**Kick-off: hand-pushed ballast radar trolley**

A start-up that sells trackbed surveys needs its first machines out with track crews this season. Crews now dig trial pits; they want to see inside the ballast while they walk. We will build a rail trolley that one person pushes at 3 km/h while reading a laptop. Plan for 10 a year, and expect changes after the first two. Everything except instruments, power source and laptop should cost under €8,000 a trolley, with no tooling paid for in advance.

**On the track**
- Gauge 1,067 mm, wheels 990 mm back to back. The trolley must not connect the rails electrically.
- The radar picture is at least 1.6 m wide, in lines no more than 100 mm apart, with a scan at least every 60 mm of travel.
- The radar antenna runs low, but at least 30 mm above the rail top. It can be raised to at least 75 mm.

**Instruments**
A radar unit, a profile laser on the left rail, four cameras, a range scanner and satellite positioning, whose antenna needs to stand 1.1 m or more above the rail. With the laptop they draw 110 W at 12 V, for 5 hours.

**Safety**
- Letting go stops the trolley, without electricity.
- It then holds on a wet gradient of 35 per mille in a 10 m/s wind.
- Keeping the brake off costs the hand 20 N at most.
- 150 N down on either end of the radar antenna lifts no wheel.

**Handling**
- At most 125 kg, lifted off the track by four people: 500 N at each lifting point.
- The radar antenna comes off separately: 500 N at each end.
- Other loads: 300 N on the push handle, 250 N on the brake control, 100 N along the track at the cameras' support, 100 N down on the laptop's support.

**Weather**
Outdoors, 0 to 40 °C, in rain.

# The design

**What the brief fixes first**

Two demands shape everything: a radar picture wider than the track, and a brake that holds without power. I size the brake at the brief's limits, 35 per mille and 125 kg. The slope asks 0.035 × 125 × 9.81 = 43 N. A 10 m/s wind gives 62.5 Pa on a drag area that I put at about 1.05 m², or 66 N. Together that is 109 N, the same as for 110 kg on 40 per mille.

**A radar wider than the track**

1. *One row of 24 bow-tie antennas, 82 mm apart.* They send and receive by turns, which gives 23 lines over 22 × 82 = 1,804 mm. The housing is 2,040 mm long, so it must pass over both rails.

2. *It hangs between the axles.* Ahead of the wheels, a 344 mm wide housing would have its middle at least 270 mm in front of the front axle. Its 32 kg or so would then take about 110 N off the rear axle, where the brake needs weight. Between the axles it adds 136 N there. The price is a 785 mm wheelbase and side plates with an arch from x 168 to 790, through which the antenna slides in sideways.

3. *Three heights, by pins.* Slotted hanger plates slide on shoulder screws, and spring plungers lock them in steps of 25 mm over 50 mm. Screw jacks would give any height, but nobody needs that. Only the upper screws guide the plates sideways, so the antenna can rock and one person can lift one end at a time.

4. *A housing that may grow.* The radar must see through it, so it is ASA. A moulded shell needs a mould, which the price aim rules out; 4 mm sheet bent hot does not. ASA grows more than the two aluminium rails inside: 67 × 10⁻⁶ × 1,020 mm × 25 K = 1.7 mm at each end. The box is therefore screwed only to itself. Its 12 mm sleeves pass through 15 and 17 mm holes in the rails, and the lid has slots round the hanger spacers.

**Rails that must stay apart**

5. *Nylon wheels.* Metal wheels would need insulating bushes; solid cast nylon insulates by itself and is turned without tooling. The treads are 150 mm and the flanges 200 mm. If one rear wheel loses its grip, the axle carries that pad's dry torque across to the other: 0.5 × 360 N × 75 mm = 13.5 N m, and the 6 mm key then presses on the nylon with about 16 MPa.

6. *Axles without welds.* Each is a 25 × 3 stainless tube with turned stubs, bonded and cross-pinned, so heat can't pull the seats out of line. With half of 125 kg on one wheel, 613 N acts 100 mm outside the bearing: 61 N m on a 20 mm seat, or 78 MPa. The bearings are bought UCP204 pillow blocks.

7. *Distance from the front axle.* As drawn it has no brake, so it doesn't skid. The encoder gives 1,000 pulses a turn, 0.47 mm each. A scan every 100 pulses is one every 47 mm.

**Stopping when the hand lets go**

8. *Rubber pads on the rear treads.* A disc of 60 mm working radius would need 75/60 = 1.25 times the friction force, and a caliper. Two springs of 124 N act 180 mm above the rocker pivot and the pads 60 mm below it: 124 × 180/60 = 372 N. I count on 360 N a pad, and 285 N after 3 mm of wear. At a wet friction of 0.2 the pair holds 144 N new and 114 N worn.

9. *The hand holds a catch, not the springs.* Pulling the brake bar takes 46 to 63 N, too much to hold for hours. So the bar takes the brake off once, and a catch behind a roller keeps it off while a lever on the right grip is pressed. The catch's 8° ramp can't lock: the roller throws it out with 1.8 N m. That is 33 N in a cable 55 mm from the pivot, and 33 × 24/67 = 12 N at the hand. A separate screw locks the brake on for parking.

**A frame that can change after two units**

10. *Welded tube and laser-cut sheet.* Side members, cross tubes and deck bearers are all 30 × 60 × 2 tube, in 6063. A frame of slotted profile would need brackets at every joint; I keep profile for the mast and camera bar, where instruments will be moved.

11. *Handle.* Two 50 × 30 × 2 uprights lean back, at 51° to the deck, with gussets 275 mm high. At 300 N each upright takes 300 × 405/2 = 61 N m above its gusset, or 15 MPa.

12. *Mast at the front, away from the operator's body.* It puts the satellite antenna's base 1,230 mm above the rail. The scanner and the four swinging cameras hang from its head.

**Power and leads**

13. *A bought power station.* It holds 1,002 Wh: 1,002/110 = 9.1 h before losses. One 12 V outlet feeds the laptop, the other a board with five fused branches.

14. *Plugs that can't be mixed up.* The five sockets on the fan box differ in coding, so no plug fits another's place. The radar's trunk lead plugs in above the antenna lid. Leads to the fan box cover have loops, so it lifts off while connected.

15. *Hoods on the fans.* Bare, the three fans would draw rain into the boxes with the air. Each has a hood of folded 1.5 mm sheet, open only below, and sealant closes the gap along its top and the slits at its upper corners. The way in from below is 80 to 85% of the fan's own ring. The laptop adapter lies in the open on the tray, so it is a potted one with its leads cast in.

**How the main families are made, at ten a year**

- Frame tubes, mast: sawn, drilled in jigs where they have holes. Ends are square except at the uprights.
- Plates, boxes, brackets: laser cut, and folded where needed, in 5052 or 6061. Inside bend radii are 1.5 mm in 1.5 mm sheet and 5 mm in 4 mm sheet.
- Wheels, stubs, pillars, bushes: turned. Each stub's collar, seat and thread come from one set-up.
- Lifting handles: bent from tube in temper T4, then aged to T6.
- Brake catch: laser cut from 420 stainless, hardened where the roller runs.
- Mast cap: printed.
- Bought: bearings, encoder, plungers, release lever, track roller, fans, instruments.

**Order of assembly**

1. Weld the frame in a jig; drill the mast's holes through deck and tubes together.
2. Hang the brake beam, then bolt up both wheelsets, the encoder already on the front one.
3. Fit catch, levers and links; hook the springs in slack and draw them up by their nuts.
4. Close the antenna, slide it through the arches and pin it.
5. Mount radar unit, laser and boxes, then handle, tray with laptop, and mast.
6. Add the battery, lay the leads, set pads and cable, calibrate distance.

For service, the antenna unscrews from outside, because its hanger nuts are captive. The pads are set 8 mm either way on their studs.

**Check against the brief**

- Gauge, 990 mm back to back, rails insulated: met.
- Picture: width and lines met, 1,804 mm and 82 mm apart. A scan every 47 mm is 18 a second at 3 km/h; the radar unit's speed is to be tested.
- Instruments: met; each has its mount, and the laser looks down on the left rail.
- One person at 3 km/h: the push is to be tested.
- Antenna height: met; 40 mm above the rail, 90 mm raised.
- Satellite antenna: met, 1,230 mm.
- Five hours at 110 W: met on rated capacity.
- Stops when released: the springs put the brake on without electricity; the catch's drop against the cable's friction and the stopping distance are to be tested.
- Holding on the gradient: missed. Worn pads give 114 N against 109 N, a thin margin on an assumed friction. Only the rear axle is braked: even with half of 110 kg on it, the wheels need a grip of about 0.2 on wet rail, and the heavy instruments sit forward. Before release the front wheels must get sprung pads too, which lowers the grip needed to 109/(110 × 9.81) = 0.10. Twice the spring force would ask 24 N at the hand, so springs and catch have to be worked out anew, and as the encoder's axle may then skid during a stop, that stretch must be scanned again and placed by satellite.
- Hand force: 12 N by calculation, without the bought lever's own return spring; to be tested.
- 150 N on the antenna's end: met; 73 N m tips, about 520 N m holds.
- Mass: estimated at 100 to 110 kg; to be weighed.
- Lifting points: 250 N on each leg at 60 mm gives 52 MPa in the tube; the welds are to be proof-loaded.
- Antenna ends, 500 N: about 78 MPa in the rails at their 15 mm holes; handle feet and rivet nuts to be proof-loaded.
- Push handle and brake control: 15 MPa in the uprights and 36 MPa in the brake levers with the load in the middle; at one end of the bar, about 38 MPa in one upright and 71 MPa in one lever; joints to be proof-loaded there. Camera and laptop supports: to be tested.
- 0 to 40 °C: the antenna has room for −5 to 45 °C; the electronics are to be tested.
- Rain: missed. The fans have hoods and the laptop adapter is potted, but the power station and the network switch stand uncovered, and the boxes' air outlets are open slots. The radar unit, laser head, cameras, scanner, satellite receiver with its antenna, and laptop are in the open too, with no rain rating named yet; they must be ordered in rainproof types. I varnish the boards; the rest needs vented covers before release, and the cooling under them and behind the hoods at 40 °C is to be tested. The model still lacks these covers and the front wheels' sprung pads, and still has the springs and catch for the rear brake alone.
- €8,000: not costed; parts and labour have to be priced for ten a year before release. Sawn, laser-cut and turned parts, bent ASA sheet and bought bearings serve it, and none needs a mould.

design.py (build123d, millimetres) builds the pieces and their assembly, and ends with product, the parts list, where each made piece names the folder of its shop programs. Its other words: bodies: what moves as one, the first standing still; joins: how the copies of a body hold; joints: a tree, each at 0 in the pose drawn; after: joints that move first; holds_by: the pair that keeps a setting, or hand, or load; stops: copies that meet at the end of a range; loops: pins that close a linkage; couples: gears, screws, belts and cables; rolls: how it runs on the floor; springs: their two ends; cables: drawn only; order: each copy with the way it comes from, and how far; show: about six seconds of the product at work; along: threaded on before the wire is fixed; carries: the load of its use; yearly: how many are made in a year; spec: the ratings, loads, sizes and flows of such a product. Part 1 of 6:

FILE: design.py
"""Hand-pushed ballast radar trolley. x runs from the mast to the handle, -y is the left side, z = 0 is under the wheel flanges."""

import math

from build123d import *


X, Y, Z = Vector(1, 0, 0), Vector(0, 1, 0), Vector(0, 0, 1)
SIDES, SIDE_NAMES = (-1, 1), ("left", "right")
BASE = (Align.CENTER, Align.CENTER, Align.MIN)
CUT = Mode.SUBTRACT

# Threads and holes
PITCH = {3: 0.5, 4: 0.7, 5: 0.8, 6: 1, 8: 1.25, 10: 1.5}
TAP_DRILL = {3: 2.5, 4: 3.3, 5: 4.2, 6: 5, 8: 6.8, 10: 8.5, 12: 10.5}
CLEAR = {3: 3.4, 4: 4.5, 5: 5.5, 6: 6.6, 8: 9, 10: 11}
CLINCH = {3: (4.2, 6.3, 1.5), 4: (5.4, 7.9, 2), 5: (6.4, 8.7, 2), 6: (8.7, 11, 4), 8: (10.5, 12.7, 5.5), 10: (14, 17.4, 7.5)}  # hole, body, height
RIVET_NUT = {5: (7, 12), 6: (9, 15)}  # hole, length; they grip 0.5 to 3 mm
LONG_RIVET_NUT = (9, 19)  # M6, which grips 3.5 to 6 mm
BEND_R = {1.5: 1.5, 2: 2.5, 3: 4, 4: 5}  # inside radius for each sheet
PANEL_THREAD, PANEL_HOLE, PANEL_NUT = 16, 16.3, 22  # M16 x 1.5 panel sockets
GLAND_D, GLAND_HOLE, GLAND_NUT, GLAND_THREAD_L, GLAND_H = 20, 20.3, 26, 10, 20  # M20 x 1.5 split gland: its hole and nut pass a 14 mm plug
PLUG_L = 45  # a straight round plug, with its boot
STRETCH = 0.97  # the bore of a rubber grip, to its bar

# Frame
FRAME_L, HALF_W, PLATE = 965, 485, 3
TUBE_W, TUBE_H, TUBE_WALL = 30, 60, 2
INNER_Y = HALF_W - PLATE - TUBE_W
TOP_Z, DECK_Z, APRON_Z = 382, 376, 257
BEAM_Z = DECK_Z - PLATE
CROSS_X = (18, 285, 675, 883, 947)
BEARER_L, MAST_BEARER_L = CROSS_X[3] - CROSS_X[2] - TUBE_W, CROSS_X[1] - CROSS_X[0] - TUBE_W
ARCH_X, ARCH_Z, ARCH_R = (168, 790), 317, 85
ARCH_TAB = (44, 26)
JIG_HOLE_AT, JIG_HOLE = (830, 288), 6  # a pin through it locates the side plate for welding
POST_W = 50
VENT_D, VENT_Z = 4, 140
FRONT_DECK_L, SHELF_Y = 285, (-420, -275)
DECK_PLAY = 0.5  # on each side of a deck, between the ears of its apron
REAR_WINDOW, ROCKER_NOTCH = (690, 868, 205), (785, 868, 420)  # from x, to x, y
STRIP_L, STRIP_W, LASHING_X, LASHING_D = 275, 65, 60, 10
CAP_W, CAP_H = 30, 70
LIFT_X, LIFT_Z, LIFT_SPAN, LIFT_REACH, LIFT_D, LIFT_WALL = (102, 842), 362, 112, 60, 15, 3
LIFT_LEG, LIFT_HOLE = PLATE + TUBE_W, 15.25  # the legs pass through the side plate and the side member
LIFT_LEG_X = [x + s * LIFT_SPAN / 2 for x in LIFT_X for s in SIDES]
LIFT_R = 34
LUG_T, STOUT_T, LUG_W = 5, 6, 36
TAIL_POST_AT, TAIL_POST_W, TAIL_POST_Z, TAIL_BOLT_Z = (1018, -486), 30, (85, 205), (150, 185)
TAIL_T, TAIL_FOOT, TAIL_ROOT_Z, TAIL_LOW_Z, TAIL_VENT_Z = 4, 34, 175, 138, 195
TAIL_X, TAIL_Y = TAIL_POST_AT[0] - TAIL_POST_W / 2, TAIL_POST_AT[1] - TAIL_POST_W / 2 + TAIL_FOOT
CLEAT, CLEAT_AT = (60, 18, 12), (200, 352)  # y, z on the fourth cross tube

# Running gear
AXLE_X, AXLE_Z = (110, 895), 100
WHEEL_Y = 990 / 2  # back to back for 1067 mm gauge
FLANGE_D, TREAD_D, WHEEL_W, RIM_W, CONE_W, TREAD_FILLET, WHEEL_EDGE = 200, 150, 105, 12, 44, 12, 5
HUB_D, HUB_DEPTH, BACK_D, BACK_DEPTH = 64, 32, 80, 8
RIM_CHAMFER, END_CHAMFER, BORE_CHAMFER = 2, 1, 0.5
SEAT_D, SEAT_PLAY = 20, 0.02  # 20 h7 for UCP204
AXLE_D, AXLE_WALL = 25, 3
COLLAR_D, COLLAR_L = AXLE_D - SEAT_PLAY, 80  # turned to 25 g6: the front left one is the encoder's seat
SPIGOT_L, SPIGOT_BORE, SPIGOT_PLAY, SPIGOT_PILOT, SPIGOT_DEPTH, CROSS_PIN = 60, 20, 0.04, 19.75, 64, (5, 24)  # reamed seat and ISO 8752 pin
SPIGOT_D, CROSS_PIN_AT = SPIGOT_BORE - SPIGOT_PLAY, SPIGOT_L / 2
BLOCK_Y, BLOCK_H, BLOCK_PITCH, BLOCK_BASE, RING_W, RING_IN, BLOCK_WASHER_T = 466, 33.3, 95, 14, 31, 18.3, 2  # UCP204 pillow block
SHOULDER_Y = BLOCK_Y - RING_IN
AXLE_TUBE_L = 2 * (SHOULDER_Y - COLLAR_L)
SEAT_L, STUB_THREAD_D, STUB_THREAD_L, RELIEF_D, RELIEF_L = 118, 10, 20, 7.7, 3.15
KEY_W, KEY_L, KEY_AT, KEY_DEPTH, KEYWAY_TO = 6, 40, 88, 3.5, 12.8  # DIN 6885 key
SPACER_D, SPACER_BORE, SPACER_L = 28, 20.2, WHEEL_Y + BACK_DEPTH - SHOULDER_Y - RING_W
HUB_WASHER_D, HUB_WASHER_BORE, HUB_WASHER_T = 40, 10.5, 3
FOOT_L, FOOT_W, FOOT_T, FOOT_AHEAD = 185, 38, 6, 112
FOOT_Z = AXLE_Z + BLOCK_H
LEG_Z = FOOT_Z + FOOT_T

# Brake
PIN_D, PIN_L, PIN_THREAD, STUD_HOLE, BUSH_D, BUSH_FLANGE_D, BUSH_FLANGE, LINK_T = 10, 8, 8, 8.1, 12, 20, 2.6, 5  # ISO 7379 shoulder screws
BUSH_BORE, BUSH_TIGHT, BUSH_LEAD, WASHER_BORE, PIVOT_NUT_H, PIN_THREAD_L = 10.2, 0.09, 0.4, 10.2, 5, 13
SHIM_D, SHIM_T = 14, 1  # a hard DIN 988 shim spreads each shoulder's force on the aluminium: 50 MPa at 8 N m
LEVER_Y = INNER_Y - LUG_T - SHIM_T - BUSH_FLANGE - LINK_T / 2
LINK_Y = LEVER_Y - SHIM_T - BUSH_FLANGE - LINK_T
LEVER_X, LEVER_Z, LEVER_LEAN = 995, 350, 12
LEVER_L, LEVER_CRANK, LEVER_W = 297, 90, 36
LEVER_TAIL, TAIL_R = 38, 12  # the tail ends the stroke on the apron, over the rear cross tube
BRAKE_SWING = math.degrees(math.asin((LEVER_X - FRAME_L - TAIL_R) / LEVER_TAIL)) - LEVER_LEAN
LINK_L, LINK_W = 190, 24
LINK_X = LEVER_X + LEVER_CRANK * math.sin(math.radians(LEVER_LEAN))
LINK_Z = LEVER_Z + LEVER_CRANK * math.cos(math.radians(LEVER_LEAN))
ROCKER_X, ROCKER_Z, ROCKER_R = LINK_X - LINK_L, 160, (11, 15, 22)  # the shoes move 5 mm, of which 2 are the spring of pads, beam and axle
ROCKER_LUG_R = 11
BRAKE_BEAM_X, BRAKE_BEAM_D, BRAKE_BEAM_WALL, BRAKE_BEAM_L, BRAKE_BEAM_HOLE = 772, 30, 2, 1162, 30.2
SHOE_Y, SHOE_W, SHOE_H, SHOE_R, SHOE_HOLE = 562, 30, 42, 4, 10.2
PAD_D, PAD_T, PAD_HEAD_T, PAD_STUD_D, PAD_STUD_L, PAD_NUT_H = 30, 5, 6, 10, 78, 5  # each pad is set 8 mm either way, for the axle's place and for wear
PAD_X = AXLE_X[1] - TREAD_D / 2 - PAD_T
BAR_D, BAR_THREAD_L, SLEEVE_D, SLEEVE_L, SLEEVE_PITCH = 20, 20, 31, 125, 355
BAR_L = 2 * LEVER_Y - LINK_T
SPRING_Z, EYE_REACH, EYE_D, EYE_R = 340, 14, 4, 5.5  # the rear hooks hang in eyes of the rockers
EYE_X, EYE_Y, EYE_BOLT = 681.5, 426, (6, 70, 14, 7)  # the front ones in DIN 444 eye bolts (thread, length, eye, thickness)
EYE_NUT_H, SPRING_PASS, FINGER_HOLE = 3, 25, 20  # a nut outside the tube sets each spring, and one inside is run up against the wall from below
# 124 N a spring puts 360 N on a pad, and 285 N after 3 mm of wear. Wet, at a friction of 0.2, the two hold 144 and 114 N;
# 40 per mille and a wind of 10 m/s ask 109 N. The bar takes 46 N to move and 63 N at its stop.
SPRING_D, SPRING_WIRE, SPRING_COILS, SPRING_FREE = 21, 2.4, 19, 83
HOOK_R = (SPRING_D - SPRING_WIRE) / 2
HOOK_SEAT = [(d - 0.1) / 2 + math.sqrt((HOOK_R - SPRING_WIRE / 2) ** 2 - (t / 2) ** 2)
             for d, t in ((EYE_BOLT[0], EYE_BOLT[3]), (EYE_D, LINK_T))]  # from an eye's middle to that of the hook, which bears on both its edges
HOOK_AT = [(Vector(EYE_X + HOOK_SEAT[0], s * EYE_Y, SPRING_Z), Vector(ROCKER_X - EYE_REACH - HOOK_SEAT[1], s * LEVER_Y, SPRING_Z)) for s in SIDES]
SPRING_ENDS = [(front - way * HOOK_R, rear + way * HOOK_R) for front, rear in HOOK_AT for way in [(rear - front).normalized()]]
SPRING_L = (SPRING_ENDS[0][1] - SPRING_ENDS[0][0]).length  # from the middle of one hook's wire to the other's, as is the free length

# The bar takes the brake off, and a catch behind a roller on the right rocker keeps it off while the hold-to-run lever is pressed.
# The catch's ramp can't lock: the roller's 240 N throw it out with 1.8 N m, four times its friction, and the hand holds that with 12 N.
ROLLER_Z, ROLLER_D, ROLLER_W, ROLLER_STUD, ROLLER_HOLE, ROLLER_SPACER = 400, 16, 11, (6, 16), 6.1, (6.4, 12, 4)  # KR 16 track roller
CATCH_X, CATCH_Y, CATCH_Z, CATCH_ARM, CATCH_R, CATCH_LUG_W = 895, 425.5, 399, 55, (13, 8), 30
CATCH_PIN_HEAD = 3  # low, so that the parking screw's nut passes it
CATCH_RAMP, CATCH_SWING, CATCH_SLACK = 8, 10, 2  # degrees; the bar comes back from its stop by the slack
CATCH_TIP, CATCH_NOSE, CATCH_THROAT, CATCH_FILLET = 2.8, 27, 9, 6  # the nose lies under the roller until the bar is pulled

# A screw locks the brake on for parking, at any wear. Its head limits the force, and a nut keeps it from being screwed back into the lever's way
PARK_X, PARK_Z, PARK_T, PARK_W, PARK_LAP, PARK_SCREW, PARK_KNOB, PARK_TIP_X = 914, 399, 8, 22, 18, (8, 100), (30, 6), 859

# Hold-to-run lever on the right grip, and its Bowden cable to the catch
RELEASE_Y, RELEASE_W, RELEASE_PIVOT, RELEASE_ARM, RELEASE_L, RELEASE_NOSE = 300, 18, (6, 28), 24, 112, (-38, 52)  # pivot and nose: y and z from the clamp
PULL_Z, ADJUSTER_THREAD, ADJUSTER_L, ADJUSTER_OUT = CATCH_Z + CATCH_ARM, 6, 24, 12
CABLE_STOP_X, CABLE_STOP_W, CABLE_STOP_EDGE = CROSS_X[4] - TUBE_W / 2 + STOUT_T, 30, 10  # an angle that stands over both walls of the rear cross tube
WIRE_D, SHEATH_D, P_CLIP_REACH, P_CLIP_AXIS, P_CLIP_T = 1.6, 5, 12, 4.5, 1.6
ANCHOR_D, ANCHOR_L, ANCHOR_THREAD, ANCHOR_GROOVE, ANCHOR_NECK = 10, 20, 5, 14, 7

# Encoder: its hollow shaft, 25 H7, sits on a stub of the front axle, which has no brake and so never skids
ENCODER_Y, ENCODER_D, ENCODER_L, ENCODER_HUB, ENCODER_SOCKET = -420, 63.5, 38, (37, 10), (12, 12)
TETHER_AT, TETHER_T = (48, 32), 0.6  # a leaf that follows the axle's run-out and only keeps the case from turning
ENCODER_SET_AT = Vector(0, ENCODER_L + 1 + ENCODER_HUB[1] / 2, 0)

# Antenna
ANTENNA_X, ANTENNA_Z, ANTENNA_L, ANTENNA_W, ANTENNA_H = 450, 65, 2040, 344, 183
SKIN, TUB_H, TUB_BEVEL = 4, 136, 28
GASKET_T, GASKET_GAP = 5, 3.7  # closed-cell EPDM foam tape as wide as the wall, squeezed by a quarter
SEAL_T, SEAL_GAP = 3, 2  # closed-cell EPDM foam, squeezed by a third
LIP_LAP, LIP_UP, LID_SLACK = 20, 14, 0.5  # a lip inside the tub's rim stands up into the lid: it lines the walls up and backs the gasket
LID_W, LID_L, WEEP_D, WEEP_Y = ANTENNA_W + 2 * LID_SLACK, ANTENNA_L + 2 * LID_SLACK, 5, 1010  # the weep holes drain and vent the tub
LID_H = ANTENNA_H - TUB_H - GASKET_GAP
RAIL_X, RAIL_W, RAIL_H, RAIL_L = 120, 25, 40, 2010
SEAL_WASHER_STEEL, SEAL_WASHER_RUBBER = 1, 1.6  # its 2 mm of rubber are squeezed by a fifth when its steel seats on the sleeve
SEAL_WASHER_T = SEAL_WASHER_STEEL + SEAL_WASHER_RUBBER
# Tub, pillars, sleeves and lid are screwed into one box of ASA. Its lid lies on the aluminium rails, and nothing clamps it to them:
# from -5 to 45 C its ends move 1.7 mm either way, in wide holes of rails and shield and in the lid's slots.
LID_SLEEVE_D, LID_SLEEVE_BORE, LID_NECK_D, LID_NECK_L, LID_NECK_HOLE = 12, 6.4, 8, SKIN + SEAL_WASHER_RUBBER, 9
LID_PLAY, LID_GROWTH = 0.4, 0.004  # the slots round the saddles' and the handles' spacers
FEED_PITCH, FEEDS_A_BOARD, JACK_OFFSET = 82, 6, 12  # 24 bow-ties in a row send and receive by turns, and make 23 channels
ARRAY_PITCH = FEEDS_A_BOARD * FEED_PITCH
LID_SCREW_Y = [s * k * ARRAY_PITCH / 2 for s in SIDES for k in range(1, 5)]
FLOAT_HOLES = {d: [s * k * ARRAY_PITCH / 2 for s in SIDES for k in rows] for d, rows in ((15, (1, 2)), (17, (3, 4)))}  # round the sleeves
SHIELD_SCREW_Y = [s * k * ARRAY_PITCH / 4 for s in SIDES for k in (1, 5, 7)]  # the shield is screwed under the rails
SHIELD_T, SHIELD_W, SHIELD_H, SHIELD_SLOT_Y, SHIELD_SLOT_W = 2, ANTENNA_W - 4 * SKIN - 1, 70, 210, 50  # its flanges back the tub's walls
SHIELD_Z = ANTENNA_H - SKIN - RAIL_H - SHIELD_T
PILLAR_D, PILLAR_HOLE, PILLAR_GAP = 25, 26, 0.5  # the pillars locate the boards and the absorber, and end under the shield
PILLAR_L = SHIELD_Z - PILLAR_GAP - SKIN
PILOT_D, PILOT_HOLE, SLEEVE_SEAT_D, SLEEVE_SEAT_L = 12, 12.2, 12.2, 2  # a pilot sets each pillar in the tub's floor, and a seat its sleeve
INSERT_Z = SKIN + PILLAR_L - SLEEVE_SEAT_L
LID_SLEEVE_L = ANTENNA_H - SKIN - INSERT_Z
INSERT_D, INSERT_L, INSERT_HOLE_L = 8, 12.7, 18  # the insert's knurl is 8.7 across, and melts into this hole
LINER_T, LINER_W, ABSORBER_T, ABSORBER_LAYERS, ABSORBER_X = 10, 272, 25, 3, (8, 136)  # the leads rise between two stacks
PACKER_X, PACKER_H = 94, 48  # the shield squeezes it, which holds the absorber and the boards down
ARRAY_BOARD, BOARD_T = (LINER_W, ARRAY_PITCH - 2), 1.6
FEEDS = [(k - (FEEDS_A_BOARD - 1) / 2) * FEED_PITCH for k in range(FEEDS_A_BOARD)]
ARRAY_Y = [(k - 1.5) * ARRAY_PITCH for k in range(4)]
SWITCH_BOX = (170, 280, 32)
COAX_PITCH, COAX_Z = 13.5, 20  # snap-on SMB ports
COAX_LANES = [(k + 0.5) * COAX_PITCH for k in range(6)]
TRUNK_Y, TRUNK_D, TRUNK_OUT, TRUNK_BOSS_D, TRUNK_HOLE = -110, 18, 10, 44, 24  # the switch box's socket stands through the lid, and is plugged from outside
TRUNK_SEAT_Z, TRUNK_PLUG_Z = ANTENNA_H - SKIN - SEAL_GAP, ANTENNA_H + TRUNK_OUT + PLUG_L
GRAB_Y, GRAB_SPAN, GRAB_H, GRAB_D, GRAB_R, GRAB_HOLE, GRAB_FOOT_R = 958, 180, 38, 10, 16, 10.2, (10, 15)

# Antenna hangers
GUIDE_T, GUIDE_L, GUIDE_Z, GUIDE_LEG, GUIDE_LAP = 15, 220, (322, 412), 55, 15
GUIDE_SCREWS, SUNK_HEAD = [(s * 68, z) for s in SIDES for z in (336, 364)], 13.5
GUIDE_PIN_X, GUIDE_PIN_Z = 90, (358, 397)
HEIGHT_RANGE, HEIGHT_STEP, GUIDE_SLOT_W = 50, 25, 10.5
PLUNGER_X, PLUNGER_Z, PLUNGER_D, PLUNGER_THREAD, PLUNGER_STROKE, PLUNGER_NOSE = 22, 398, 6, 12, 6, 4
GUIDE_PIN_L, SLIDE_PLAY = (16, 12), 0.2  # only the upper screws hold the hangers sideways, so the antenna can rock, and is lifted one end at a time
HANGER_L, HANGER_Z, HANGER_BAND = 290, 252, 48
HANGER_Y = INNER_Y - GUIDE_T - SHIM_T - GUIDE_PIN_L[1] + BUSH_FLANGE + SLIDE_PLAY + LINK_T / 2
SADDLE_W, SADDLE_T, SADDLE_BOLT_Y = 50, 5, 398
SADDLE_HOLE, SADDLE_WASHER_T, SADDLE_SPACER_D, SADDLE_SEAL_D = 8, 1.6, 14, 30  # the wide holes let the hangers be set to the frame's width
HANGER_BOLT_X, HANGER_BOLT_Z = 125, 280
KEEPER_L, KEEPER_H, KEEPER_X, KEEPER_PITCH = 72, 46, -8, 42

# Handle
RAKE, UPRIGHT_X, UPRIGHT_Y, UPRIGHT_L, UPRIGHT_W, UPRIGHT_T, UPRIGHT_END = 51, 696, 275, 875, 50, 30, 25
PUSH_X = UPRIGHT_X + UPRIGHT_L * math.cos(math.radians(RAKE))
PUSH_Z = DECK_Z + UPRIGHT_L * math.sin(math.radians(RAKE))
PUSH_D, PUSH_HOLE, PUSH_L, GRIP_D, GRIP_L, GRIP_END = 25, 25.25, 830, 33, 125, 5
SHORT_GRIP_L = 110  # leaves room for the hold-to-run lever
GUSSET_T, GUSSET_H, GUSSET_TOP, GUSSET_L, GUSSET_FOOT, GUSSET_BOLTS, GUSSET_BOLT_IN = 4, 275, 270, 244, 45, (34, 130, 219), 29
GUSSET_CLIPS, UPRIGHT_CLIP = ((219, 116), (226, 59)), 625  # screws that hold the Bowden cable's clips
TRAY_TILT, TRAY_FRONT, TRAY_REAR, TRAY_HALF, TRAY_T, TRAY_RIM, TRAY_RIM_END = 5, -422, 35, 256, 2, 28, -30
TRAY_BLOCK_Y, TRAY_BLOCK, TRAY_BLOCK_PITCH, TRAY_BLOCK_GAP = 205, (56, 25, 32), 41, 0.5
WIDE_WASHER_T, RIM_SCREW_X, RIM_SCREW_Z = 1.2, (-365, -103), -4
TRAY_BEAM_X, TRAY_BEAM = -200, (40, 20)
STAY_T, STAY_W, STAY_TRAY, STAY_UP, STAY_OVER = 4, 30, (-385, -2), 757, 60
CRUSH_D, CRUSH_WALL, CRUSH_HOLE = 12, 1.5, 12.3
TUBE_SPACER, TUBE_SPACER_HOLE = (6.4, 10, 28), 10.2  # takes a screw's force through a tube's hollow to its far wall
LAPTOP_X, LAPTOP, LAPTOP_LID, LAPTOP_OPEN, LAPTOP_SOCKET_Y = -227, (235, 320, 26), 18, 111, (-70, -30, 60)
LAPTOP_LEDGE, LAPTOP_HANDLE, LAPTOP_HANDLE_BAR = 16, (48, 300, 14), 14
LAPTOP_HANDLE_TOP = 2 + LAPTOP_HANDLE[2]
CLAMP_Y, CLAMP_L, CLAMP_FOOT, CLAMP_LIP, CLAMP_PITCH, CLAMP_SCREW_OUT = 125, 60, 26, 16, 36, 18  # they hook over the ledge behind the hinge, clear of the lid
CLAMP_PAD, CLAMP_GAP = (56, 10, 5), 3.3  # foam, squeezed by a third
LATCH_FOOT, LATCH_SCREW_OUT = LAPTOP_HANDLE[0] - LAPTOP_HANDLE_BAR - 0.5, 17  # it drops into the laptop's handle
ADAPTER_AT, ADAPTER = (-375, 30), (55, 140, 30)
POLE_X, POLE_Z, POLE_LEAN, POLE_D, POLE_L, HOLDER_D, HOLDER_WALL, HOLDER_L = 1152, 257, 9.5, 22, 620, 28, 2.5, 163
POLE_Y = HALF_W - PLATE + HOLDER_D / 2  # the pole and its collar pass 25 mm and more outside the brake bar
POLE_ARM_L, POLE_ARM_Z = 215, 292
REFLECTOR, REFLECTOR_AT = (36, 64, 2), ((884, 528, 14), (950, 712, 8))  # x, z, lean

# Mast
MAST_X, MAST_L, PROFILE, SLOT_W, SLOT_LIP, CORE_D = 20, 854, 30, 8, 2, 6.8  # 30 x 30 profile with 8 mm slots
MAST_FOOT, MAST_BOLT_X, MAST_BOLT_Y = (54, 92, 8), (CROSS_X[0], 44), 35
MAST_BOLT_AT = [(x, s * MAST_BOLT_Y) for x in MAST_BOLT_X for s in SIDES]
MAST_Z = DECK_Z + MAST_FOOT[2]
SOCKET_W, SOCKET_WALL, SOCKET_L, SOCKET_SCREWS = 40, 4, 58, (18, 44)
MAST_CAP_W, MAST_CAP_SOCKET, MAST_CAP_TOP, GROUND_D, GROUND_T, STUD_PASS = 40, 20, 15, 130, 2, 16.5
STUD_D, STUD_PITCH, STUD_L, STUD_THREAD_L, STUD_TAIL = 15.875, 25.4 / 11, 29, 16, 18  # 5/8-11 survey thread
TAIL_D, TAIL_RELIEF_D, TAIL_RELIEF_L, STUD_CHAMFER, TOMMY_D, TOMMY_Z, MAST_THREAD_L = 8, 6, 2.65, 1.5, 4, 6, 22
HOOK_Z, STRAP_Z = (725, 1006), 706
TIE_AT, TIE_WAY = Vector(-14, 100, 860), Vector(0, -3, -2).normalized()
SENSOR_BOX, SENSOR_Z, SENSOR_T, SENSOR_RIM, SENSOR_SEAM = (165, 70, 122), 1012, 2, 32, 76
SENSOR_X = MAST_X - PROFILE / 2 - SENSOR_BOX[0]
SENSOR_SCREW_X, SENSOR_SCREW_Z, SENSOR_BOLT_Z, SENSOR_CABLE_AT = (16, 54, 124, 148), 18, (30, 100), (23, 104)
SENSOR_TAB, SENSOR_TAB_SCREWS = 22, [(14, s * 16) for s in SIDES]  # from the rear wall
SENSOR_FRONT_Y, SENSOR_FRONT_Z, SENSOR_VENT_D, SENSOR_VENT_Z = 17, 15, 3, (36, 86)
SCANNER_X, SCANNER_D, SCANNER_PITCH, SCANNER_HOLE = 36, 46, 32, 20  # the hole passes a USB plug
GROMMET_HOLE, GROMMET_BORE, GROMMET_THROAT = 10, 3.2, 4  # the lead is laid in from the wall's edge, with the side panel off
CROSSBAR_X, CROSSBAR_L = -70, 490
CAMERAS = ((-200, -35), (-70, -12), (70, 12), (200, 35))  # y, swing
CAMERA_DROP, CAMERA_W, CAMERA_FOOT, CAMERA_AT, CAMERA = 40, 30, 42, 24, (28, 24, 14)
NYLON_T, WAVE_T = 1.6, 0.5

# Fan box
BOX_T, MOUNT_H, MOUNT_STUD = 1.5, 10, 12
FAN_BOX, FAN_BOX_X, FAN_BOX_Y = (212, 410, 180), 83, -172
FAN_Y, FAN_Z, FAN_SIZE, FAN_PITCH, FAN_DEPTH = 131, 127, 60, 50, 25  # 60 mm fans
FAN_BOX_SCREW_X, FAN_BOX_SCREW_Z = (29, 181), 13
FAN_BOX_MOUNTS = [(x, s * 178) for x in (32, 175) for s in SIDES]
CLIP_Z, CLIP_PITCH = 127, 20
HOOD_SCREW, HOOD_FOOT, HOOD_GAP = 12, 18, 0.5  # the fans' hoods: from the fan's edge to a screw, the foot, and the gap for sealant along the top
REAR_SOCKET_Y, REAR_SOCKET_Z, SOCKET_IN, SOCKET_OUT = (-175, -135, -95, 95, 135), 135, 14, 48  # network, radar, laser box, encoder, supply
MAIN_SWITCH_AT = (178, 135)
BASE_RIM, COVER_LIP, LOUVRE_PITCH, LOUVRE_W = 24, 25, 10, 5
WALL_RETURN, LIP_SCREW_Y, LIP_SCREW_Z = 22, (-186, -62, 62, 186), 165  # the rear wall has a return at each side, and is screwed to the cover's lip
MAST_ENTRY, MAST_ENTRY_D = (62, 45), 50
COMPUTER_AT, COMPUTER = (118, -95), (140, 120, 55)
COMPUTER_SOCKETS = [(17 * (2.5 - k), z) for z in (19, 34) for k in range(6)]  # y, z
CONVERTER_AT, CONVERTER = (150, 3), (90, 52, 30)
POWER_AT, POWER_BOARD = (152, 101), (90, 120)
TRIGGER_AT, TRIGGER_BOARD = (68, 126), (56, 96)
POWER_IN, POWER_OUT = (31, 0), [(-35, 20 * k) for k in range(-2, 3)]  # plugs: converter, computer, network, receiver, trigger board
TRIGGER_PLUGS = [(s * 20, 18 * (k - 1.5)) for s in SIDES for k in range(4)]  # left fan, encoder, time pulse, right fan, radar, laser, computer, supply
BOARD_INSET, STANDOFF_H = 5, 8
RECEIVER_AT, RECEIVER, RECEIVER_HOLE = (160, 112), (100, 135, 34), 30
RECEIVER_FOOT_D = 8  # its feet leave the seal its gap

# Laser box and laser head
LASER_BOX, LASER_BOX_X, LASER_BOX_Z, LASER_RIM = (181, 175, 148), 680, 455, 32
LASER_BOX_Y = -HALF_W + LASER_BOX[1] / 2
LASER_SCREW_IN, LASER_SCREW_Z, LASER_LID_Y, LASER_SKIRT = 22, (16, 131), 66, 30
LID_SPACER = (4.3, 8, SEAL_GAP)  # the lid's screws draw it onto these, which sets the seal's squeeze
LASER_FOOT, LASER_FOOT_X, LASER_FOOT_IN = 29, (40, 141), 18
SMALL_FAN_AT, SMALL_FAN_SIZE, SMALL_FAN_PITCH, SMALL_FAN_DEPTH = (105, 93), 40, 32, 10  # 40 mm fan
SOCKET_AT, SOCKET_PITCH, SOCKET_HOLE, LASER_GLAND_AT = (54, 118), 20, 17, (-28, 116)
CONTROLLER_AT, CONTROLLER, CONTROLLER_SOCKET_X = (90, -28), (110, 70, 45), (-30, 0, 30)
IMU_AT, IMU = (90, 45), (56, 42, 24)
LASER_LUG_Y, LASER_LUG_Z, LASER_BOLTS = (-543, -455), (316, 397), [(y, z) for y in (-528, -501) for z in (330, 383)]
LASER_Y, LASER_BRACKET_T, LASER_BRACKET_L, LASER_BRACKET_FOOT, LASER_BRACKET_TOP = -552, 4, 87, 62, 655
LASER_X, LASER_Z, LASER = 1000, 500, (80, 48, 132)
LASER_SCREWS = [(x, z) for x in (-8, 28) for z in (20, 112)]
LASER_SPARE_X, LASER_SPARE_Z = (20, 76), 404  # two spare holes in the bracket

# Radar unit, network switch, battery station
RADAR_X, RADAR_Y, RADAR = 495, -364, (320, 84, 72)
RADAR_COVER, RADAR_COVER_SHIFT = (325, 104, 32), (14, -4)
NETWORK_AT, NETWORK, NETWORK_SCREW_Y = (313, -350), (26, 130, 104), 45
BATTERY_X, BATTERY_Y, BATTERY, BATTERY_FEET, BATTERY_FOOT_D = 177, 293, (230, 330, 214), (170, 200), 24
MAT, MAT_T = (214, 250), 6
RADAR_SOCKET_X, OUTLET_AT = (-110, -45, 45), ((-110, 145), (-75, 180))
BATTERY_PIVOT, BATTERY_ARM, BATTERY_RAISED = 12, 135, 33
BATTERY_TOP = 26
HOLD_Y, HOLD_W, HOLD_T, HOLD_LIP, HOLD_SCREW_Z, HOLD_PITCH, HOLD_PAD_X = 385, 60, 4, 55, 343, 34, 258  # the hold-down behind the station


def sin(degrees):
    return math.sin(math.radians(degrees))


def cos(degrees):
    return math.cos(math.radians(degrees))


def tan(degrees):
    return math.tan(math.radians(degrees))


def corners(length, width, centre=(0, 0)):
    return [(centre[0] + a * length / 2, centre[1] + b * width / 2) for a in SIDES for b in SIDES]


def unit_holes(size, centre=(0, 0)):
    """The two fixing holes under a bought case, across its diagonal."""
    return [(centre[0] + s * (size[0] / 2 - 10), centre[1] + s * (size[1] / 2 - 10)) for s in SIDES]


def board_holes(size, centre=(0, 0)):
    return corners(size[0] - 2 * BOARD_INSET, size[1] - 2 * BOARD_INSET, centre)


def hood_holes(size, centre=(0, 0)):
    """The two fixing holes of a fan's hood, one on each side of the fan."""
    return [(centre[0] + s * (size / 2 + HOOD_SCREW), centre[1]) for s in SIDES]


# Features that many pieces share


def slab(x0, x1, y0, y1, z0, z1, mode=Mode.ADD):
    with Locations(((x0 + x1) / 2, (y0 + y1) / 2, (z0 + z1) / 2)):
        Box(abs(x1 - x0), abs(y1 - y0), abs(z1 - z0), mode=mode)


def rods(points, way, d, length, mode=Mode.ADD):
    with Locations(*[Plane(Vector(point), z_dir=way) for point in points]):
        Cylinder(d / 2, length, align=BASE, mode=mode)


def holes(points, way, d, depth):
    rods(points, way, d, depth, CUT)


def through(points, way, d, depth=70):
    holes([Vector(point) - way * (depth / 2) for point in points], way, d, depth)


def blind_holes(points, way, d, depth):
    """They end in the drill's point."""
    holes(points, way, d, depth)
    with Locations(*[Plane(Vector(point) + way * depth, z_dir=way) for point in points]):
        Cone(d / 2, 0, d / 2 / tan(59), align=BASE, mode=CUT)


def blind_taps(points, way, d, depth):
    """Tapped holes, drilled three pitches deeper than the thread."""
    holes(points, way, d, depth)
    blind_holes(points, way, TAP_DRILL[d], depth + 3 * PITCH[d])


def flange(root, way, up, width, height, t, angle=90, wing=0, radius=None):
    """Folds a flange toward up. root: the middle of the edge where the flat ends, on its inside face;
    way: outward in the flat; height: over the outside; wing: widens it past the bend."""
    r = radius or BEND_R[t]
    plane = Plane(Vector(root), x_dir=way, z_dir=way.cross(up))

    def spot(reach, turn, on=0):
        return reach * sin(turn) + on * cos(turn), r - reach * cos(turn) + on * sin(turn)

    with BuildSketch(plane) as bend:
        with BuildLine():
            for reach in (r, r + t):
                ThreePointArc(spot(reach, 0), spot(reach, angle / 2), spot(reach, angle))
            for turn in (0, angle):
                Line(spot(r, turn), spot(r + t, turn))
        make_face()
    extrude(bend.sketch, width / 2, both=True)
    straight = height - r - t
    with BuildSketch(plane) as leg:
        Polygon(spot(r, angle), spot(r + t, angle), spot(r + t, angle, straight), spot(r, angle, straight), align=None)
    extrude(leg.sketch, width / 2 + wing, both=True)


def box_tube(w, h, wall, length):
    """A length of rectangular tube along z, from z = 0."""
    with BuildSketch() as section:
        Rectangle(w, h)
        Rectangle(w - 2 * wall, h - 2 * wall, mode=CUT)
    extrude(section.sketch, length)


def round_tube(d, bore, length):
    Cylinder(d / 2, length, align=BASE)
    Cylinder(bore / 2, length, align=BASE, mode=CUT)


def turned(*profile):
    """Revolves (radius, z) points about z."""
    with BuildSketch(Plane.XZ) as section:
        Polygon(*profile, align=None)
    revolve(section.sketch, Axis.Z)


def bores(points, d):
    with Locations(*points):
        Circle(d / 2, mode=CUT)


def strip(*nodes):
    """A flat bar with round ends, through (x, y, radius) nodes."""
    for (x0, y0, r0), (x1, y1, r1) in zip(nodes, nodes[1:]):
        turn = math.degrees(math.atan2(y1 - y0, x1 - x0))
        open_by = math.degrees(math.acos((r0 - r1) / math.hypot(x1 - x0, y1 - y0)))
        Polygon(*[(x + r * cos(turn + s * open_by), y + r * sin(turn + s * open_by))
                  for x, y, r, s in ((x0, y0, r0, -1), (x1, y1, r1, -1), (x1, y1, r1, 1), (x0, y0, r0, 1))], align=None)
    for x, y, r in nodes:
        with Locations((x, y)):
            Circle(r)


def u_handle(span, reach, radius, d, wall=None):
    """A U in the XZ plane that stands on z = 0."""
    with BuildLine() as path:
        FilletPolyline((-span / 2, 0, 0), (-span / 2, 0, reach), (span / 2, 0, reach), (span / 2, 0, 0), radius=radius)
    with BuildSketch(Plane((-span / 2, 0, 0))) as section:
        Circle(d / 2)
        if wall:
            Circle(d / 2 - wall, mode=CUT)
    sweep(section.sketch, path.line)


# Frame


def make_side_plate():
    with BuildPart() as plate:
        with BuildSketch(Plane.XZ):
            Rectangle(FRAME_L, TOP_Z - LEG_Z, align=Align.MIN)
            with Locations((sum(ARCH_X) / 2, ARCH_Z - LEG_Z)):
                RectangleRounded(ARCH_X[1] - ARCH_X[0], 2 * TOP_Z, ARCH_R, align=(Align.CENTER, Align.MAX), mode=CUT)
            with Locations(*[(ANTENNA_X + s * HANGER_BOLT_X, ARCH_Z - LEG_Z) for s in SIDES]):
                RectangleRounded(*ARCH_TAB, 3)  # tabs above the hanger bolts
            bores([(x, LIFT_Z - LEG_Z) for x in LIFT_LEG_X], LIFT_HOLE)
            bores([(JIG_HOLE_AT[0], JIG_HOLE_AT[1] - LEG_Z)], JIG_HOLE)
        extrude(amount=PLATE / 2, both=True)
    return plate.part


def make_side_member():
    """Its holes go through both walls, so that it fits either side."""
    middle = TOP_Z - TUBE_H / 2
    with BuildPart() as tube:
        box_tube(TUBE_W, TUBE_H, TUBE_WALL, FRAME_L - 2 * PLATE)
        through([(0, 0, LASER_BOX_X + x - PLATE) for x in LASER_FOOT_X], Y, RIVET_NUT[5][0])  # rivet nuts above, vents below
        through([(0, z - middle, ANTENNA_X + x - PLATE) for x, z in GUIDE_SCREWS], X, RIVET_NUT[6][0])
        through([(0, LIFT_Z - middle, x - PLATE) for x in LIFT_LEG_X], X, LIFT_HOLE)
    return tube.part


def make_cross_tube():
    with BuildPart() as tube:
        box_tube(TUBE_W, TUBE_H, TUBE_WALL, 2 * INNER_Y)
        holes([(0, 0, INNER_Y)], -Y, VENT_D, TUBE_H)
    return tube.part


def make_mast_cross_tube():
    with BuildPart() as tube:
        add(make_cross_tube())
        holes([(0, 0, INNER_Y + s * MAST_BOLT_Y) for s in SIDES], Y, LONG_RIVET_NUT[0], TUBE_H)
    return tube.part


EYE_BOLT_AT = [(0, SPRING_Z - BEAM_Z + TUBE_H / 2, INNER_Y + s * EYE_Y) for s in SIDES]


def make_spring_cross_tube():  # the brake springs reach through its rear wall to their eye bolts
    with BuildPart() as tube:
        add(make_cross_tube())
        holes(EYE_BOLT_AT, X, CLEAR[EYE_BOLT[0]], TUBE_W)
        holes(EYE_BOLT_AT, -X, SPRING_PASS, TUBE_W)
        holes([(0, 0, z) for _, _, z in EYE_BOLT_AT], -Y, FINGER_HOLE, TUBE_H)
    return tube.part


HOLD_SCREW_Y = [HOLD_Y + s * HOLD_PITCH / 2 for s in SIDES]


def make_battery_cross_tube():
    with BuildPart() as tube:
        box_tube(TUBE_W, TUBE_H, TUBE_WALL, 2 * INNER_Y)
        holes([(0, HOLD_SCREW_Z - BEAM_Z + TUBE_H / 2, INNER_Y + y) for y in HOLD_SCREW_Y], -X, RIVET_NUT[6][0], TUBE_W)
        holes([(0, 0, INNER_Y)], -Y, VENT_D, TUBE_H)
    return tube.part


def make_cleat_cross_tube():
    with BuildPart() as tube:
        box_tube(TUBE_W, TUBE_H, TUBE_WALL, 2 * INNER_Y)
        holes([(0, CLEAT_AT[1] - BEAM_Z + TUBE_H / 2, INNER_Y + CLEAT_AT[0])], X, RIVET_NUT[5][0], TUBE_W)
        holes([(0, 0, INNER_Y)], -Y, VENT_D, TUBE_H)
    return tube.part


def make_deck_bearer():  # carries the deck under an upright
    with BuildPart() as tube:
        box_tube(TUBE_W, TUBE_H, TUBE_WALL, BEARER_L)
        holes([(0, 0, BEARER_L / 2)], -Y, VENT_D, TUBE_H)
    return tube.part


def make_mast_bearer():  # takes the mast foot's rear screws
    with BuildPart() as tube:
        box_tube(TUBE_W, TUBE_H, TUBE_WALL, MAST_BEARER_L)
        holes([(0, 0, MAST_BOLT_X[1] - CROSS_X[0] - TUBE_W / 2)], Y, LONG_RIVET_NUT[0], TUBE_H)
        holes([(0, 0, MAST_BEARER_L / 2)], -Y, VENT_D, TUBE_H)
    return tube.part


def make_leg_post():
    with BuildPart() as tube:
        box_tube(POST_W, TUBE_W, TUBE_WALL, TOP_Z - TUBE_H - LEG_Z)
        holes([(0, 0, VENT_Z)], X, VENT_D, POST_W)  # weld vent
    return tube.part


def make_axle_beam():
    with BuildPart() as tube:
        box_tube(POST_W, POST_W, TUBE_WALL, 2 * INNER_Y)
        holes([(0, 0, INNER_Y)], -Y, VENT_D, POST_W)  # weld vent and drain
    return tube.part


def make_foot_plate():
    with BuildPart() as plate:
        with BuildSketch():
            with Locations((FOOT_L / 2 - FOOT_AHEAD, 0)):
                RectangleRounded(FOOT_L, FOOT_W, 3)
            bores([(s * BLOCK_PITCH / 2, 0) for s in SIDES], CLEAR[10])
        extrude(amount=FOOT_T)
    return plate.part


def make_apron():
    with BuildPart() as plate:
        with BuildSketch(Plane.YZ):
            Rectangle(2 * (HALF_W - PLATE), TOP_Z - APRON_Z, align=(Align.CENTER, Align.MIN))
            with Locations((0, BEAM_Z - APRON_Z)):
                Rectangle(2 * (INNER_Y + DECK_PLAY), TUBE_H, align=(Align.CENTER, Align.MIN), mode=CUT)
        extrude(amount=PLATE)
    return plate.part


def make_front_deck():
    with BuildPart() as plate:
        with BuildSketch():
            Rectangle(FRONT_DECK_L, 2 * INNER_Y, align=(Align.MIN, Align.CENTER))
            bores(MAST_BOLT_AT, LONG_RIVET_NUT[0])
            bores([(FAN_BOX_X + x, FAN_BOX_Y + y) for x, y in FAN_BOX_MOUNTS], CLINCH[6][0])
        extrude(amount=PLATE)
    return plate.part


RADAR_MOUNTS = corners(RADAR[0] - 60, RADAR[1] - 30)


def make_shelf():
    with BuildPart() as plate:
        with BuildSketch():
            Rectangle(CROSS_X[2] - FRONT_DECK_L, SHELF_Y[1] - SHELF_Y[0], align=Align.MIN)
            bores([(RADAR_X + x - FRONT_DECK_L, RADAR_Y + y - SHELF_Y[0]) for x, y in RADAR_MOUNTS], CLEAR[6])
            bores([(NETWORK_AT[0] - FRONT_DECK_L, NETWORK_AT[1] + s * NETWORK_SCREW_Y - SHELF_Y[0]) for s in SIDES], CLEAR[4])
        extrude(amount=PLATE)
    return plate.part


GUSSET_BOLT_AT = [(UPRIGHT_X + x, s * (UPRIGHT_Y - UPRIGHT_T / 2 - GUSSET_BOLT_IN)) for s in SIDES for x in GUSSET_BOLTS]
INNER_FOOT_AT = [(LASER_BOX_X + x, -HALF_W + LASER_BOX[1] - LASER_FOOT_IN) for x in LASER_FOOT_X]


def make_rear_deck():
    start = CROSS_X[2]
    with BuildPart() as plate:
        with BuildSketch():
            Rectangle(FRAME_L - start, 2 * INNER_Y, align=(Align.MIN, Align.CENTER))
            with Locations(((REAR_WINDOW[0] + REAR_WINDOW[1]) / 2 - start, 0)):
                RectangleRounded(REAR_WINDOW[1] - REAR_WINDOW[0], 2 * REAR_WINDOW[2], 10, mode=CUT)
            with Locations(*[((ROCKER_NOTCH[0] + ROCKER_NOTCH[1]) / 2 - start, s * INNER_Y) for s in SIDES]):
                RectangleRounded(ROCKER_NOTCH[1] - ROCKER_NOTCH[0], 2 * (INNER_Y - ROCKER_NOTCH[2]), 4, mode=CUT)
            bores([(x - start, y) for x, y in GUSSET_BOLT_AT], CLEAR[8])
            bores([(x - start, y) for x, y in INNER_FOOT_AT], CLINCH[5][0])
        extrude(amount=PLATE)
    return plate.part


def make_top_strip():
    with BuildPart() as plate:
        with BuildSketch():
            RectangleRounded(STRIP_L, STRIP_W, 2, align=(Align.MIN, Align.CENTER))
            bores([(LASHING_X, 0)], LASHING_D)
        extrude(amount=PLATE)
    return plate.part


def make_corner_cap():
    with BuildPart() as plate:
        with BuildSketch(Plane.XZ):
            RectangleRounded(CAP_W, CAP_H, 2)
        extrude(amount=PLATE / 2, both=True)
    return plate.part


def make_lifting_handle():
    with BuildPart() as handle:
        u_handle(LIFT_SPAN, LIFT_LEG + LIFT_REACH, LIFT_R, LIFT_D, LIFT_WALL)
    return handle.part


def make_guide_plate():
    """The hanger slides past its +y face."""
    low, high = GUIDE_Z
    with BuildPart() as plate:
        with BuildSketch(Plane.XZ):
            RectangleRounded(GUIDE_L, high - low, 3, align=(Align.CENTER, Align.MIN))
            RectangleRounded(GUIDE_L - 2 * GUIDE_LEG, 2 * (TOP_Z - low - GUIDE_LAP), 8, mode=CUT)
            bores([(s * GUIDE_PIN_X, z - low) for s in SIDES for z in GUIDE_PIN_Z], PIN_THREAD)
            bores([(s * PLUNGER_X, PLUNGER_Z - low) for s in SIDES], PLUNGER_THREAD)  # M12 x 1.5 index plungers
        extrude(amount=GUIDE_T / 2, both=True)
        with Locations(*[Plane((x, GUIDE_T / 2, z - low), z_dir=Y) for x, z in GUIDE_SCREWS]):
            CounterSinkHole(CLEAR[6] / 2, SUNK_HEAD / 2, counter_sink_angle=90)
    return plate.part


def lug(root, width, hole, t=LUG_T):
    """A plate with a round end about its hole, and a square end at x = root."""
    with BuildSketch(Plane.XZ) as outline:
        Circle(width / 2)
        with Locations((root / 2, 0)):
            Rectangle(abs(root), width)
        Circle(hole / 2, mode=CUT)
    extrude(outline.sketch, t / 2, both=True)


def make_lever_lug():
    with BuildPart() as plate:
        lug(FRAME_L - LEVER_X, LUG_W, STUD_HOLE)
    return plate.part


def make_rocker_lug():  # a spanner passes under it to the pillow block's nut
    root, r = AXLE_X[1] - POST_W / 2 - ROCKER_X, ROCKER_LUG_R
    with BuildPart() as plate:
        with BuildSketch(Plane.XZ):
            Circle(r)
            Polygon((0, -r), (root, -r), (root, LUG_W - r), (r, LUG_W - r), (-r * cos(45), r * sin(45)), align=None)
            Circle(STUD_HOLE / 2, mode=CUT)
        extrude(amount=LUG_T / 2, both=True)
    return plate.part


def make_catch_lug():
    with BuildPart() as plate:
        lug(CATCH_Z - DECK_Z, CATCH_LUG_W, STUD_HOLE)
    return plate.part


def make_parking_lug():  # stands on the deck and on the side member; the screw is its x axis
    half, step, deck, top = PARK_W / 2, INNER_Y - LEVER_Y, DECK_Z - PARK_Z, TOP_Z - PARK_Z
    with BuildPart() as plate:
        with BuildSketch(Plane.YZ) as outline:
            Polygon((-half, deck), (step, deck), (step, top), (step + PARK_LAP, top), (step + PARK_LAP, top + PARK_T), (half, half), (-half, half), align=None)
            fillet(outline.vertices().group_by(Axis.Y)[-1], 4)
            Circle(CLINCH[PARK_SCREW[0]][0] / 2, mode=CUT)
        extrude(amount=PARK_T)
    return plate.part

def make_laser_lug():
    with BuildPart() as plate:
        with BuildSketch(Plane.YZ):
            RectangleRounded(LASER_LUG_Y[1] - LASER_LUG_Y[0], LASER_LUG_Z[1] - LASER_LUG_Z[0], 3, align=Align.MIN)
            bores([(y - LASER_LUG_Y[0], z - LASER_LUG_Z[0]) for y, z in LASER_BOLTS], CLEAR[5])
        extrude(amount=STOUT_T)
    return plate.part


def make_encoder_plate():  # holds the encoder's tether; the front axle is its origin
    root, low, (x, z) = POST_W / 2, LEG_Z - AXLE_Z, TETHER_AT
    with BuildPart() as plate:
        with BuildSketch(Plane.XZ):
            Polygon((root, low + 2), (x - 10, z - 12), (x + 12, z - 12), (x + 12, z + 12), (root + 12, low + POST_W - 8), (root, low + POST_W - 8), align=None)
            bores([TETHER_AT], CLEAR[5])
        extrude(amount=-STOUT_T)
    return plate.part


def make_cable_stop():
    """The angle's heel stands on the z axis. One leg takes the adjuster, and the other, toward +x, braces it against the sheath's thrust."""
    with BuildPart() as angle:
        with BuildSketch():
            Rectangle(STOUT_T, CABLE_STOP_W, align=Align.MIN)
            Rectangle(CABLE_STOP_W, STOUT_T, align=Align.MIN)
        extrude(amount=PULL_Z - DECK_Z + CABLE_STOP_EDGE)
        holes([(0, CABLE_STOP_W - CABLE_STOP_EDGE, PULL_Z - DECK_Z)], X, ADJUSTER_THREAD, STOUT_T)
    return angle.part


def make_tail_bracket():
    """The origin lies on the floor, under its outer corner; the foot points to -y."""
    bend, top = BEND_R[TAIL_T] + TAIL_T, TAIL_POST_Z[1]
    root, foot_end = AXLE_X[1] + POST_W / 2 - TAIL_X, AXLE_X[1] + FOOT_L - FOOT_AHEAD - TAIL_X
    with BuildPart() as bracket:
        with BuildSketch(Plane.XZ):
            Polygon((root, TAIL_ROOT_Z), (foot_end - 8, TAIL_ROOT_Z), (-2 * bend, TAIL_LOW_Z), (-bend, TAIL_LOW_Z), (-bend, top), (root, top), align=None)
        extrude(amount=TAIL_T)
        flange((-bend, -TAIL_T, (TAIL_LOW_Z + top) / 2), X, -Y, top - TAIL_LOW_Z, TAIL_FOOT, TAIL_T)
        holes([(0, TAIL_POST_W / 2 - TAIL_FOOT, z) for z in TAIL_BOLT_Z], -X, CLEAR[6], TAIL_T)
    return bracket.part


def make_tail_post():
    low, high = TAIL_POST_Z
    with BuildPart() as tube:
        box_tube(TAIL_POST_W, TAIL_POST_W, TUBE_WALL, high - low)
        holes([(0, 0, z - low) for z in TAIL_BOLT_Z], -X, CLEAR[6], TAIL_POST_W)
        holes([(0, 0, z - low) for z in TAIL_BOLT_Z], X, TUBE_SPACER_HOLE, TAIL_POST_W)
        holes([(0, 0, TAIL_VENT_Z - low)], -Y, VENT_D, TAIL_POST_W)
    return tube.part


def make_domed_plug():
    inside = TAIL_POST_W - 2 * TUBE_WALL
    with BuildPart() as plug:
        Box(TAIL_POST_W, TAIL_POST_W, 14, align=BASE)
        fillet(plug.edges().group_by(Axis.Z)[-1], 11)
        with Locations((0, 0, -7)):
            Box(inside, inside, 7, align=BASE)
            Box(inside - 4, inside - 4, 7, align=BASE, mode=CUT)
    return plug.part


def make_cleat():
    """Its horns lie along x."""
    length, width, height = CLEAT
    with BuildPart() as cleat:
        with BuildSketch(Plane.XZ):
            Polygon((-10, 0), (10, 0), (12, height - 4), (length / 2, height - 2), (length / 2, height), (-length / 2, height), (-length / 2, height - 2),
                    (-12, height - 4), align=None)
        extrude(amount=width / 2, both=True)
        holes([(0, 0, 0)], Z, CLEAR[5], height)
    return cleat.part


def make_pole_arm():
    with BuildPart() as tube:
        box_tube(UPRIGHT_W, UPRIGHT_T, TUBE_WALL, POLE_ARM_L)
    return tube.part


def make_pole_holder():
    with BuildPart() as tube:
        round_tube(HOLDER_D, HOLDER_D - 2 * HOLDER_WALL, HOLDER_L)
    return tube.part


# Running gear

CONE_ANGLE = math.degrees(math.atan2((FLANGE_D - TREAD_D) / 2, CONE_W - RIM_W))


def make_wheel():
    """The flange's back is z = 0. The cones leave 6 mm of play between rail heads of R13 at 1067 mm gauge."""
    flange_r, tread_r = FLANGE_D / 2, TREAD_D / 2
    with BuildPart() as wheel:
        with BuildSketch(Plane.XZ) as section:
            Polygon((SEAT_D / 2 + END_CHAMFER, BACK_DEPTH), (BACK_D / 2, BACK_DEPTH), (BACK_D / 2, 0), (flange_r - RIM_CHAMFER, 0), (flange_r, RIM_CHAMFER),
                    (flange_r, RIM_W), (tread_r, CONE_W),
                    (tread_r, WHEEL_W), (HUB_D / 2, WHEEL_W), (HUB_D / 2, WHEEL_W - HUB_DEPTH), (SEAT_D / 2, WHEEL_W - HUB_DEPTH),
                    (SEAT_D / 2, BACK_DEPTH + END_CHAMFER), align=None)
            for corner, radius in (((flange_r, RIM_W), TREAD_FILLET), ((tread_r, CONE_W), TREAD_FILLET), ((tread_r, WHEEL_W), WHEEL_EDGE)):
                fillet(section.vertices().sort_by_distance(corner)[0], radius)
        revolve(axis=Axis.Z)
        slab(0, KEYWAY_TO, -KEY_W / 2, KEY_W / 2, 0, WHEEL_W, CUT)
    return wheel.part


def make_axle_tube():
    with BuildPart() as tube:
        round_tube(AXLE_D, AXLE_D - 2 * AXLE_WALL, AXLE_TUBE_L)
        for end, way in ((0, Z), (AXLE_TUBE_L, -Z)):
            blind_holes([(0, 0, end)], way, SPIGOT_PILOT, SPIGOT_DEPTH)
            holes([(0, 0, end)], way, SPIGOT_BORE, SPIGOT_DEPTH)
            through([Z * end + way * CROSS_PIN_AT], X, CROSS_PIN[0])
    return tube.part


def make_stub_axle():
    """The bearing's shoulder is z = 0."""
    seat, end, tail = (SEAT_D - SEAT_PLAY) / 2, SEAT_L + STUB_THREAD_L, -COLLAR_L - SPIGOT_L
    screw, c = STUB_THREAD_D / 2, END_CHAMFER
    with BuildPart() as stub:
        turned((0, tail), (SPIGOT_D / 2 - c, tail), (SPIGOT_D / 2, tail + c), (SPIGOT_D / 2, -COLLAR_L), (COLLAR_D / 2, -COLLAR_L),
               (COLLAR_D / 2, -BORE_CHAMFER), (COLLAR_D / 2 - BORE_CHAMFER, 0), (seat, 0), (seat, SEAT_L - c), (seat - c, SEAT_L),
               (RELIEF_D / 2, SEAT_L), (RELIEF_D / 2, SEAT_L + RELIEF_L), (screw, SEAT_L + RELIEF_L), (screw, end - c), (screw - c, end), (0, end))
        with BuildSketch(Plane.YZ.offset(SEAT_D / 2 - KEY_DEPTH)):
            with Locations((0, KEY_AT)):
                SlotOverall(KEY_L, KEY_W, rotation=90)
        extrude(amount=KEY_W, mode=CUT)
        through([(0, 0, -COLLAR_L - CROSS_PIN_AT)], X, CROSS_PIN[0])
    return stub.part


def make_spring_pin():
    d, length = CROSS_PIN
    with BuildPart() as pin:
        round_tube(d, d - 2, length)
        slab(0, d, -0.25, 0.25, 0, length, CUT)
    return pin.part


def make_wheel_spacer():
    with BuildPart() as spacer:
        round_tube(SPACER_D, SPACER_BORE, SPACER_L)
        chamfer(spacer.edges().filter_by(GeomType.CIRCLE).sort_by(SortBy.RADIUS)[:2], BORE_CHAMFER)
    return spacer.part


def make_hub_washer():
    with BuildPart() as washer:
        round_tube(HUB_WASHER_D, HUB_WASHER_BORE, HUB_WASHER_T)
    return washer.part


def make_key():
    with BuildPart() as key:
        with BuildSketch(Plane.YZ):
            SlotOverall(KEY_L, KEY_W, rotation=90)
        extrude(amount=KEY_W)
    return key.part


def make_pillow_block():
    """UCP204, hanging: the shaft lies along y and the base faces up."""
    with BuildPart() as block:
        with BuildSketch(Plane.XZ):
            Circle(32)
            Polygon((-32, 0), (32, 0), (35, BLOCK_H - 1), (-35, BLOCK_H - 1), align=None)
        extrude(amount=12.5, both=True)
        with BuildSketch(Plane.XY.offset(BLOCK_H - BLOCK_BASE)):
            RectangleRounded(127, 38, 10)
            with Locations(*[(s * BLOCK_PITCH / 2, 0) for s in SIDES]):
                SlotOverall(19, 13, mode=CUT)
        extrude(amount=BLOCK_BASE)
        through([(0, 0, 0)], Y, 29.1)
        through([(0, 0, 0)], Y, 39.1, 8.1)
        for s in SIDES:
            holes([(0, s * 9, 0)], Y * s, 47, 4)
    return block.part


def make_bearing_ring():
    """The balls run at z = 0; the long end, with the unit's set screws, lies toward -z."""
    with BuildPart() as ring:
        turned((SEAT_D / 2, -RING_IN), (14.5, -RING_IN), (14.5, -4), (19.5, -4), (19.5, 4), (14.5, 4), (14.5, RING_W - RING_IN), (SEAT_D / 2, RING_W - RING_IN))
    return ring.part


def make_encoder():
    """The axle is the y axis; the tether lies against y = 0."""
    with BuildPart() as encoder:
        rods([(0, 0, 0)], Y, ENCODER_D, ENCODER_L)
        with BuildSketch(Plane.XZ):
            strip((0, 0, 24), (*TETHER_AT, 8))
            bores([TETHER_AT], CLEAR[5])
        extrude(amount=TETHER_T)
        rods([(0, ENCODER_L / 2, 0)], X, ENCODER_SOCKET[0], ENCODER_D / 2 + ENCODER_SOCKET[1])  # M12 socket
        through([(0, 0, 0)], Y, AXLE_D + 5.06, 3 * ENCODER_L)
        holes([(0, 15.95, 0)], Y, ENCODER_HUB[0] + 0.1, 6.1)
    return encoder.part


def make_encoder_shaft():
    with BuildPart() as shaft:
        rods([(0, 0, 0)], Y, AXLE_D + 5, ENCODER_L + 1)
        rods([(0, 16, 0)], Y, ENCODER_HUB[0], 6)
        rods([(0, ENCODER_L + 1, 0)], Y, *ENCODER_HUB)
        through([(0, 0, 0)], Y, AXLE_D, 3 * ENCODER_L)
        holes([ENCODER_SET_AT], Z, 4, ENCODER_HUB[0])
    return shaft.part


# Brake


def make_brake_lever():
    with BuildPart() as lever:
        with BuildSketch(Plane.XZ):
            strip((0, -LEVER_TAIL, TAIL_R), (0, 0, LEVER_W / 2), (0, LEVER_L, LEVER_W / 2))
            bores([(0, 0)], BUSH_D)
            bores([(0, LEVER_CRANK)], STUD_HOLE)
            bores([(0, LEVER_L)], CLEAR[8])
        extrude(amount=LINK_T / 2, both=True)
    return lever.part


def make_brake_bar():
    with BuildPart() as bar:
        Cylinder(BAR_D / 2, BAR_L, align=BASE)
        blind_taps([(0, 0, 0)], Z, 8, BAR_THREAD_L)
        blind_taps([(0, 0, BAR_L)], -Z, 8, BAR_THREAD_L)
    return bar.part


def make_bar_sleeve():
    with BuildPart() as sleeve:
        round_tube(SLEEVE_D, STRETCH * BAR_D, SLEEVE_L)
        fillet(sleeve.edges().filter_by(GeomType.CIRCLE).sort_by(SortBy.RADIUS)[-2:], 3)
    return sleeve.part


def make_brake_link():
    with BuildPart() as link:
        with BuildSketch(Plane.XZ):
            SlotCenterToCenter(LINK_L, LINK_W)
            bores([(s * LINK_L / 2, 0) for s in SIDES], BUSH_D)
        extrude(amount=LINK_T / 2, both=True)
    return link.part
